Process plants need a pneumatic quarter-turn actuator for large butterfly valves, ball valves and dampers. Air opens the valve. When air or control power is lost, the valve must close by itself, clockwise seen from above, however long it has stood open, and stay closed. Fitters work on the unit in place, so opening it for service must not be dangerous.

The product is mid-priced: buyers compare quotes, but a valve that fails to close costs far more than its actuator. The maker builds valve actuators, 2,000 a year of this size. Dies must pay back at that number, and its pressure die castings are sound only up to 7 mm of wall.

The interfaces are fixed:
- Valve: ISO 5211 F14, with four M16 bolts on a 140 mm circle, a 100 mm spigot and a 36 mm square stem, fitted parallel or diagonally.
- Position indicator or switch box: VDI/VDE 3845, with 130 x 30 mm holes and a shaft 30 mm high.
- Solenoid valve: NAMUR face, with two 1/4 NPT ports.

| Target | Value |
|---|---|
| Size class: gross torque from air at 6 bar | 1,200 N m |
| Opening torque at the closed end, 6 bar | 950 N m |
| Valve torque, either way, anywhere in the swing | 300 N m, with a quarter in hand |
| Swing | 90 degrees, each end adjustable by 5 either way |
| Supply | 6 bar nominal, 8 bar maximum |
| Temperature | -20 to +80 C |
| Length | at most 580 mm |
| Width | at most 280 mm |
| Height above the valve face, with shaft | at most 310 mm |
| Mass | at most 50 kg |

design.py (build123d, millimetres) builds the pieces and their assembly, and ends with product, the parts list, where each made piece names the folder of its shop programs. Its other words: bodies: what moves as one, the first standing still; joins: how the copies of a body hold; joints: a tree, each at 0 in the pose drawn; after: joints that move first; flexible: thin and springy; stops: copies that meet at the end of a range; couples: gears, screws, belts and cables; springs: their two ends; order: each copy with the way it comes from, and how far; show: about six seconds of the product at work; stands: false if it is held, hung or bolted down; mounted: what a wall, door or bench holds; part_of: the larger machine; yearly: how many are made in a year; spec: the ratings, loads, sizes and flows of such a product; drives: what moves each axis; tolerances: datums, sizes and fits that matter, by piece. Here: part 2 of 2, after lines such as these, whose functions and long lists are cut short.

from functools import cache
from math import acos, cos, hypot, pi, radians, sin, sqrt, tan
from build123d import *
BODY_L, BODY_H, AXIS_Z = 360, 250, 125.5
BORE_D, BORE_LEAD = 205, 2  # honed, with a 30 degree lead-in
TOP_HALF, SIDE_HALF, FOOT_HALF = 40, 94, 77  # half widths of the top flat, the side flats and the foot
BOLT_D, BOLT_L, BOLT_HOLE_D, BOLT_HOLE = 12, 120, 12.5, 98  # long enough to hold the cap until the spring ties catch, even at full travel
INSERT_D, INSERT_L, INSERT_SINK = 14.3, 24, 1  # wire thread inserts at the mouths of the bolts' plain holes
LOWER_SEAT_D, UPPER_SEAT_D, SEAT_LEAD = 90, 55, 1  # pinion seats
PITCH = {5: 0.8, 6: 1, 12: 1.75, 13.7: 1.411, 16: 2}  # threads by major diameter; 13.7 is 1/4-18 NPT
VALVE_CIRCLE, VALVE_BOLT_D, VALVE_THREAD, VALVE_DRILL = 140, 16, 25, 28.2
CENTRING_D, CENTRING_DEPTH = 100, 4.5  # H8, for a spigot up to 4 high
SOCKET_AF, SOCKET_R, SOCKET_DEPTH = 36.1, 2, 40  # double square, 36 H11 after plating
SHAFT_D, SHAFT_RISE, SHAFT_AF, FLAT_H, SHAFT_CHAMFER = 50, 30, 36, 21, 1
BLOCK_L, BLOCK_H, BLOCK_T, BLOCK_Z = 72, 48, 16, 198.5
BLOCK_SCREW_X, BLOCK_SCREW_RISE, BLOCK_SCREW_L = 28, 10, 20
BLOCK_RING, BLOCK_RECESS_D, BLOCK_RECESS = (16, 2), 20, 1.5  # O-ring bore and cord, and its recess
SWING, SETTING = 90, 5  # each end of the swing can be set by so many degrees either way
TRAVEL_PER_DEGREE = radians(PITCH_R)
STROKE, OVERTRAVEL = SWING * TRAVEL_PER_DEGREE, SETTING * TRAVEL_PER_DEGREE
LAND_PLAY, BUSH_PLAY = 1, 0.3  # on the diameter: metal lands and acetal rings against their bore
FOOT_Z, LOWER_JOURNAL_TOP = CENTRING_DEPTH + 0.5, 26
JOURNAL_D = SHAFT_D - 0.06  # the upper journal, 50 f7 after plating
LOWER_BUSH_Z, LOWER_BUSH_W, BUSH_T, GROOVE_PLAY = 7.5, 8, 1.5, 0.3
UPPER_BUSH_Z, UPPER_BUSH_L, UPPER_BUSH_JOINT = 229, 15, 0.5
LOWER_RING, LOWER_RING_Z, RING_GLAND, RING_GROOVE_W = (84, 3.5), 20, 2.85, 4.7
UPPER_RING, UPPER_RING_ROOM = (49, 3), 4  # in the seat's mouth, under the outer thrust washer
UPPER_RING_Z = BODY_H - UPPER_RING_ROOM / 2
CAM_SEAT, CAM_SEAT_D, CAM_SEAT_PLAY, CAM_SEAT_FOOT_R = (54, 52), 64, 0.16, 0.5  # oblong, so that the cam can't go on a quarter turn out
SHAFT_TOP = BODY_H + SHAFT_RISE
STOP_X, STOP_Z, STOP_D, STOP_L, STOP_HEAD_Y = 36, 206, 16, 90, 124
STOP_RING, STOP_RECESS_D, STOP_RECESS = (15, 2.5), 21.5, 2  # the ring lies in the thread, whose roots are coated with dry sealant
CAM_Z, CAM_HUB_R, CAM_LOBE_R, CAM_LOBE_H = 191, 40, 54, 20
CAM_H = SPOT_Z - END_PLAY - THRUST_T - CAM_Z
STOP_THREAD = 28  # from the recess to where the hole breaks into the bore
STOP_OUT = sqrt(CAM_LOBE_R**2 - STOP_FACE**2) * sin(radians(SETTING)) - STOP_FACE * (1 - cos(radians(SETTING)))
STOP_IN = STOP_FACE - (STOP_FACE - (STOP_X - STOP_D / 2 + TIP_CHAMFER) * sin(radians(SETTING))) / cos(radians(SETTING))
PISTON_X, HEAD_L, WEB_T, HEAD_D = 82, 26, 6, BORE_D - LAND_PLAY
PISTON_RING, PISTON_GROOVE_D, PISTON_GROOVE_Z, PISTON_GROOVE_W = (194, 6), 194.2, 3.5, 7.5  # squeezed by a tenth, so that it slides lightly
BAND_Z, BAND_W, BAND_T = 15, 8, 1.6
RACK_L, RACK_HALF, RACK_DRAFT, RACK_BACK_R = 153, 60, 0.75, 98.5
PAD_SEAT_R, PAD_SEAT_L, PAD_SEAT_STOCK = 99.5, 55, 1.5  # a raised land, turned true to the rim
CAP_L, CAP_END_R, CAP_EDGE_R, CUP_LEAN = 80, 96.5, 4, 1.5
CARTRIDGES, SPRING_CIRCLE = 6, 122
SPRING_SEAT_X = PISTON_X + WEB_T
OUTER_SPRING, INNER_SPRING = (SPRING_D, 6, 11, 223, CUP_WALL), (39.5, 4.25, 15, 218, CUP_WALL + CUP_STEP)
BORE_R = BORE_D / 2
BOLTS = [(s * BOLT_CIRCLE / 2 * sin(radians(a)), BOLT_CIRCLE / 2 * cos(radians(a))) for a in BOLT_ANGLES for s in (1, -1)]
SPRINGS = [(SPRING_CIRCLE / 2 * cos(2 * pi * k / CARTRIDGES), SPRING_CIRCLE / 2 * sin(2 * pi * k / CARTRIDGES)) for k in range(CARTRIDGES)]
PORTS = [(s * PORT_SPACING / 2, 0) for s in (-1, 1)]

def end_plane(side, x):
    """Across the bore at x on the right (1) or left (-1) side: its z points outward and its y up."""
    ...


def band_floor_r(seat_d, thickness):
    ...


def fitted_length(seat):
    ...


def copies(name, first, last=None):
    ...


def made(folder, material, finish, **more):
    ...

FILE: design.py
def stainless(name):
    return {"bought": name, "material": "stainless steel 304", "finish": "stainless steel"}


def nitrile(bore, cord):
    return {"bought": f"ORING {bore}x{cord}", "material": "rubber NBR", "finish": "black rubber"}


def piston_body(k):
    first, last = (k - 1) * CARTRIDGES + 1, k * CARTRIDGES
    return [f"Piston-{k}", f"Piston O-ring-{k}", f"Guide band-{k}", f"Rack pad-{k}",
            *copies("Seat cup", first, last), *copies("Spring tie", first, last), *copies("Tie washer", first, last)]


def spring_ends(name, seat, k):
    side, (x, y) = (1, -1)[k // CARTRIDGES], SPRINGS[k % CARTRIDGES]
    inner, outer = (list(end_plane(side, SPRING_SEAT_X + seat).from_local_coords((x, y, z))) for z in (0, fitted_length(seat)))
    return {"copy": f"{name}-{k + 1}", "from": ["frame", outer], "to": ["right piston" if side > 0 else "left piston", inner]}


def stop_turn(travel):
    return 360 * travel / PITCH[STOP_D]


def stop_joints(end, k, x):
    """A stop screw in the body, and its lock nut, which is slackened before the screw is set."""
    thread = {"type": "screw", "pitch": PITCH[STOP_D], "at": [x, SIDE_HALF, STOP_Z], "axis": [0, 1, 0], "holds_by": [f"Lock nut-{k}", f"Stop washer-{k}"]}
    return [{"name": f"{end} setting", "on": "frame", "moves": f"{end} screw", **thread, "range": [-stop_turn(STOP_IN), stop_turn(STOP_OUT)],
             "after": {f"{end} lock": stop_turn(STOP_IN), "output": SWING / 2}},
            {"name": f"{end} lock", "on": f"{end} screw", "moves": f"{end} nut", **thread, "range": [0, stop_turn(STOP_IN)]}]


def flats(x, y, z, band):
    """The tolerance of four flats round the z axis, x and y away from it."""
    return [{"at": [*at, z], "place": band} for at in ((x, 0), (0, y), (-x, 0), (0, -y))]


def socket_flats(band):
    """The tolerance of the socket's flats, each taken beside a corner of its square."""
    turns = [Rot(0, 0, 45 * k) * Pos(SOCKET_AF / 2, SOCKET_AF / 3, FOOT_Z + SOCKET_DEPTH / 2) for k in range(8)]
    return [{"at": list(turn.position), "place": band} for turn in turns]


def put(names, way, travel):
    return {"put": [names] if isinstance(names, str) else names, "from": way, "travel": travel}


def piston_steps(k, side):
    return {"group": f"piston {k}", "steps": [
        {"put": [f"Piston-{k}"]},
        put(f"Piston O-ring-{k}", [side, 0, 0], 50),
        put(f"Guide band-{k}", [side, 0, 0], 50),
        put(f"Rack pad-{k}", [0, -side, 0], 20)]}


def spring_end_steps(k, side):
    out, back, steps = [side, 0, 0], [-side, 0, 0], []
    numbers = range((k - 1) * CARTRIDGES + 1, k * CARTRIDGES + 1)
    for n in numbers:
        steps += [{"group": f"cartridge {n}", "steps": [
            {"put": [f"Seat cup-{n}"]}, put([f"Inner spring-{n}", f"Outer spring-{n}"], out, 30),
            put(f"Guide cup-{n}", out, 100), put(f"Spring tie-{n}", out, 180), put(f"Tie washer-{n}", back, 20)]},
            put(f"@cartridge {n}", out, 120)]
    return steps + [
        {"group": f"cap {k}", "steps": [{"put": [f"End cap-{k}"]}, put(f"Cap seal-{k}", back, 20)]},
        put(f"@cap {k}", out, 100),
        put(copies("Cap washer", 4 * k - 3, 4 * k), out, 70),
        put(copies("Cap bolt", 4 * k - 3, 4 * k), out, 180)]


def stop_steps(k):
    return [{"group": f"stop {k}", "steps": [
        {"put": [f"Stop screw-{k}"]}, put(f"Lock nut-{k}", [0, -1, 0], 90), put(f"Stop washer-{k}", [0, -1, 0], 80), put(f"Stop O-ring-{k}", [0, -1, 0], 80)]},
        put(f"@stop {k}", [0, 1, 0], 80)]


# Ratings. Each piston gives 19.8 kN at 6 bar; its six cartridges push back with 5.8 kN at rest and 11.6 kN at full travel.
# Bore, seals, bands, pads, bushes and teeth are greased for life at assembly: NLGI 2 lithium grease with PTFE, for NBR and -20 to 80 C.
# There are no electrics: the only supply is air, 2 to 8 bar, at port 2. Port 4 lets the spring chambers breathe.
RATED_THRUST, PEAK_THRUST = 19800, 26400  # of one piston, at 6 and at 8 bar
RATED_TORQUE, AIR_SECONDS, SPRING_SECONDS = 950, 2.4, 2.2
product = {
    "name": "Pneumatic quarter-turn actuator, single-acting, size 1200",
    "yearly": 2000,
    "pieces": {
        "Body": made("body", "aluminium 6063-T6", "#cfd0d0 anodised aluminium", threads=[
            {"male": False, "d": STOP_D, "pitch": PITCH[STOP_D], "from": [x, SIDE_HALF - STOP_RECESS, STOP_Z], "to": [x, SIDE_HALF - STOP_RECESS - STOP_THREAD, STOP_Z]}
            for x in (-STOP_X, STOP_X)]),
        # Caps and pistons are gravity die cast and aged to T6: the 22 mm lugs, and the rack with its 14 mm tooth roots,
        # pass the 7 mm that a pressure die fills soundly
        "End cap": made("end_cap", "aluminium A356", "#aeb0b3 paint"),
        "Piston": made("piston", "aluminium A356", "aluminium"),
        "Pinion": made("pinion", "alloy steel 42CrMo4", "nickel"),
        "Stop cam": made("stop_cam", "alloy steel 42CrMo4", "blackened steel"),
        "Port block": made("port_block", "aluminium 6063-T6", "#b4b5b6 anodised aluminium"),
        "Guide band": made("guide_band", "acetal (POM)", "black plastic", flexible=True),
        "Rack pad": made("rack_pad", "acetal (POM)", "black plastic"),
        "Lower bush": made("lower_bush", "acetal (POM)", "black plastic", flexible=True),
        "Thrust washer": made("thrust_washer", "acetal (POM)", "#8d9296 plastic"),
        "Backing washer": made("backing_washer", "stainless steel 304", "stainless steel"),
        "Outer spring": made("outer_spring", "spring steel", "black paint"),
        "Inner spring": made("inner_spring", "spring steel", "black paint"),
        "Guide cup": made("guide_cup", "acetal (POM)", "black plastic"),  # unfilled, so that it doesn't grind the coat off the spring that it guides
        "Seat cup": made("seat_cup", "PA6-GF30", "black plastic"),
        "Spring tie": made("spring_tie", "cold-heading steel C10C", "zinc steel", set=True),
        "Passage plug": made("passage_plug", "rubber NBR", "black rubber"),
        "Upper bush": {"bought": f"wrapped composite bush {SHAFT_D} x {UPPER_SEAT_D} x {UPPER_BUSH_L}",
                       "material": "mild steel strip with sintered bronze and PTFE lining", "finish": "tin-plated steel", "grams": 46},
        "Tie washer": {"bought": "large or penny washer ISO7093 M6, 18 x 1.6, zinc steel", "material": "mild steel", "finish": "zinc steel", "grams": 2.8},
        "Cap bolt": stainless(f"ISO4017 M{BOLT_D}x{BOLT_L}"),
        "Cap washer": stainless(f"ISO7089 M{BOLT_D}"),
        "Cap insert": {"bought": f"tangless wire thread insert M{BOLT_D} x {INSERT_L}", "material": "stainless steel 304", "finish": "stainless steel", "grams": 8,
                       "threads": [{"male": False, "d": BOLT_D, "pitch": PITCH[BOLT_D], "from": [0, 0, INSERT_L], "to": [0, 0, 0]}]},
        "Stop screw": stainless(f"ISO4017 M{STOP_D}x{STOP_L}"),
        "Lock nut": stainless(f"ISO4032 M{STOP_D}"),
        "Stop washer": stainless(f"ISO7089 M{STOP_D}"),
        "Block screw": stainless(f"ISO4762 M5x{BLOCK_SCREW_L}"),
        "Circlip": {"bought": "shaft circlip DIN 471 50 x 2, groove 47 x 2.15", "material": "stainless spring steel 301", "finish": "stainless steel", "grams": 9.8, "flexible": True},
        "Cap seal": {"bought": "O-ring 220 x 3, NBR 70", "material": "rubber NBR", "finish": "black rubber", "grams": 6},
        "Piston O-ring": nitrile(*PISTON_RING),
        "Lower O-ring": nitrile(*LOWER_RING),
        "Upper O-ring": nitrile(*UPPER_RING),
        "Stop O-ring": nitrile(*STOP_RING),
        "Block O-ring": nitrile(*BLOCK_RING),
    },
    "bodies": {
        "frame": ["Body-1"],
        "pinion": ["Pinion-1", "Stop cam-1", "Lower bush-1", "Lower O-ring-1", "Thrust washer-1", "Backing washer-1", "Circlip-1"],
        "right piston": piston_body(1),
        "left piston": piston_body(2),
        "rest screw": ["Stop screw-1"],
        "rest nut": ["Lock nut-1"],
        "travel screw": ["Stop screw-2"],
        "travel nut": ["Lock nut-2"],
    },
    "joins": [
        ["Upper bush-1", "Body-1", "press"],
        # wound into their tapped seats, where their own spring holds them
        *[[f"Cap insert-{k}", "Body-1", "press"] for k in range(1, 2 * len(BOLTS) + 1)],
        *[[f"Spring tie-{k}", f"Tie washer-{k}", "stake"] for k in range(1, 2 * CARTRIDGES + 1)],
    ],
    "joints": [
        {"name": "output", "type": "hinge", "on": "frame", "moves": "pinion", "at": [0, 0, AXIS_Z], "axis": [0, 0, 1], "range": [-SETTING, SWING + SETTING],
         "after": {"rest setting": stop_turn(STOP_OUT), "travel setting": stop_turn(STOP_OUT)}},
        {"name": "right stroke", "type": "slide", "on": "frame", "moves": "right piston", "at": [PISTON_X, 0, AXIS_Z], "axis": [1, 0, 0], "range": [-OVERTRAVEL, STROKE + OVERTRAVEL]},
        {"name": "left stroke", "type": "slide", "on": "frame", "moves": "left piston", "at": [-PISTON_X, 0, AXIS_Z], "axis": [-1, 0, 0], "range": [-OVERTRAVEL, STROKE + OVERTRAVEL]},
        *stop_joints("rest", 1, -STOP_X),
        *stop_joints("travel", 2, STOP_X),
    ],
    # the pistons drive the pinion; the couples name it as their leader, as it ties the two together
    "couples": [
        {"follows": "right stroke", "drive": "output", "ratio": TRAVEL_PER_DEGREE, "between": ["Piston-1", "Pinion-1"]},
        {"follows": "left stroke", "drive": "output", "ratio": TRAVEL_PER_DEGREE, "between": ["Piston-2", "Pinion-1"]},
    ],
    # with both screws backed right out; as drawn they stop it at 0 and 90 degrees
    "stops": [
        {"joint": "output", "at": -SETTING, "between": ["Stop cam-1", "Stop screw-1"]},
        {"joint": "output", "at": SWING + SETTING, "between": ["Stop cam-1", "Stop screw-2"]},
    ],
    # air drives each piston outward only; its springs bring it back
    "drives": [{"joint": joint, "by": ["Body-1", piston], "rated": RATED_THRUST, "peak": PEAK_THRUST, "speed": round(STROKE / AIR_SECONDS)}
               for joint, piston in (("right stroke", "Piston-1"), ("left stroke", "Piston-2"))],
    "springs": [spring_ends(name, spring[-1], k) for name, spring in (("Outer spring", OUTER_SPRING), ("Inner spring", INNER_SPRING))
                for k in range(2 * CARTRIDGES)],
    "order": [
        {"put": ["Body-1"]},
        put(copies("Cap insert", 1, 4), [1, 0, 0], 40),
        put(copies("Cap insert", 5, 8), [-1, 0, 0], 40),
        # the plugs are squeezed into the spare passage, and the caps trap their heads
        put("Passage plug-1", [1, 0, 0], 20),
        put("Passage plug-2", [-1, 0, 0], 20),
        put("Upper bush-1", [0, 0, -1], 250),  # on a mandrel, through the lower seat and up to the ledge
        {"group": "pinion", "steps": [{"put": ["Pinion-1"]}, put("Lower O-ring-1", [0, 0, -1], 30), put("Lower bush-1", [0, 0, -1], 30)]},
        {"group": "cam", "steps": [{"put": ["Stop cam-1"]}, put("Thrust washer-1", [0, 0, 1], 10)]},
        {"put": ["@cam"], "path": [[0, 0, -50], [250, 0, 0]]},
        put("@pinion", [0, 0, -1], 290),
        put("Upper O-ring-1", [0, 0, 1], 40),  # greased, off a thin sleeve that covers the flats and the circlip's groove, onto the lead-in
        put("Thrust washer-2", [0, 0, 1], 40),
        put("Backing washer-1", [0, 0, 1], 40),
        put("Circlip-1", [0, 0, 1], 40),
        # Timing: the pinion is turned to 135 degrees, its slot on the diagonal, where its O-rings hold it. One arm takes each piston, and both
        # push at once: the rims enter the bore, then both racks catch the same tooth and turn the pinion home. Both rims then lie 72 deep,
        # with the slot square across the body. The two steps are that one move
        piston_steps(1, 1), put("@piston 1", [1, 0, 0], 270),
        piston_steps(2, -1), put("@piston 2", [-1, 0, 0], 270),
        *spring_end_steps(1, 1),
        *spring_end_steps(2, -1),
        *stop_steps(1),
        *stop_steps(2),
        {"group": "block", "steps": [{"put": ["Port block-1"]}, put(copies("Block O-ring", 1, 2), [0, 1, 0], 10)]},
        put("@block", [0, -1, 0], 30),
        put(copies("Block screw", 1, 2), [0, -1, 0], 40),
    ],
    "show": [
        {"move": {"output": SWING}, "seconds": AIR_SECONDS},  # air opens the valve
        {"move": {"output": SWING}, "seconds": 1},
        {"move": {"output": 0}, "seconds": SPRING_SECONDS},  # vented, the springs close it
    ],
    # A split ring takes its diameter from its groove. With its wall moulded to 0.1 either way it keeps about 0.1 of play at least,
    # and the metal land beside it stays about 0.2 clear of the bore.
    "tolerances": {
        "Body": {"general": "ISO 2768-mK", "datums": [[0, FOOT_HALF - 10, 0], [LOWER_SEAT_D / 2, 0, LOWER_RING_Z], [BODY_L / 2, 0, BODY_H - 5]], "features": [
            {"at": [PISTON_X, BORE_R, AXIS_Z], "size": "H9", "position": 0.1, "ra": 0.4},
            {"at": [CENTRING_D / 2, 0, CENTRING_DEPTH / 2], "size": "H8", "position": 0.05},
            {"at": [LOWER_SEAT_D / 2, 0, LOWER_RING_Z], "size": "H8", "ra": 0.8},
            {"at": [UPPER_SEAT_D / 2, 0, UPPER_BUSH_Z + UPPER_BUSH_L / 2], "size": "H7", "position": 0.05, "ra": 1.6},
            {"at": [UPPER_SEAT_D / 2, 0, UPPER_RING_Z], "size": "H8", "position": 0.1, "ra": 0.8},
            {"at": [STOP_X + STOP_RECESS_D / 2, SIDE_HALF - STOP_RECESS / 2, STOP_Z], "size": "H11"},
            {"at": [STOP_RECESS_D / 2 - STOP_X, SIDE_HALF - STOP_RECESS / 2, STOP_Z], "size": "H11"}]},
        "Pinion": {"general": "ISO 2768-mK", "features": [
            {"at": [JOURNAL_D / 2, 0, UPPER_BUSH_Z + UPPER_BUSH_L / 2], "size": "js7", "ra": 0.4},
            {"at": [band_floor_r(LOWER_SEAT_D, BUSH_T), 0, LOWER_BUSH_Z + LOWER_BUSH_W / 2], "size": "h9", "position": 0.05},
            {"at": [LOWER_SEAT_D / 2 - RING_GLAND, 0, LOWER_RING_Z], "size": "h9", "ra": 1.6},
            {"at": [(LOWER_SEAT_D - LAND_PLAY) / 2, 0, LOWER_JOURNAL_TOP - 2], "size": "h10"},
            *flats((CAM_SEAT[0] - CAM_SEAT_PLAY) / 2, (CAM_SEAT[1] - CAM_SEAT_PLAY) / 2, CAM_Z + CAM_H / 2, 0.03),
            *socket_flats(0.03)]},
        "Stop cam": {"general": "ISO 2768-mK", "features": flats(CAM_SEAT[0] / 2, CAM_SEAT[1] / 2, CAM_H / 2, 0.03)},
        "Piston": {"features": [
            {"at": [PISTON_GROOVE_D / 2, 0, PISTON_GROOVE_Z + PISTON_GROOVE_W / 2], "size": "h9", "ra": 1.6},
            {"at": [band_floor_r(BORE_D, BAND_T), 0, BAND_Z + BAND_W / 2], "size": "h9"},
            {"at": [HEAD_D / 2, 0, BAND_Z - 2], "size": "h10"},
            {"at": [-PAD_SEAT_R, 0, 2 - RACK_L], "size": "h9", "position": 0.1}]},
    },
    "stands": False,
    "mounted": ["Body-1"],
    "part_of": "process valve",
    "spec": {
        "grams": 42000,
        "size": [BODY_L + 2 * CAP_L, None, SHAFT_TOP],
        "celsius": [-20, 80],
        "mates": [["Body-1", f"PCD {VALVE_CIRCLE}"], ["Port block-1", "1/4 NPT"]],
        "loads": [{"in": "Body-1", "bar": 8}, {"joint": "output", "newton_metres": RATED_TORQUE}],
        "flows": [
            {"of": "air", "bar": 8, "in": [PORTS[0][0], 2 - SIDE_HALF - BLOCK_T, BLOCK_Z], "out": [0, -62, BLOCK_Z - 6], "bore": 5},
            {"of": "air", "bar": 8, "in": [PORTS[1][0], 2 - SIDE_HALF - BLOCK_T, BLOCK_Z], "out": [BODY_L / 2, 0, AXIS_Z], "bore": 5},
        ],
    },
}
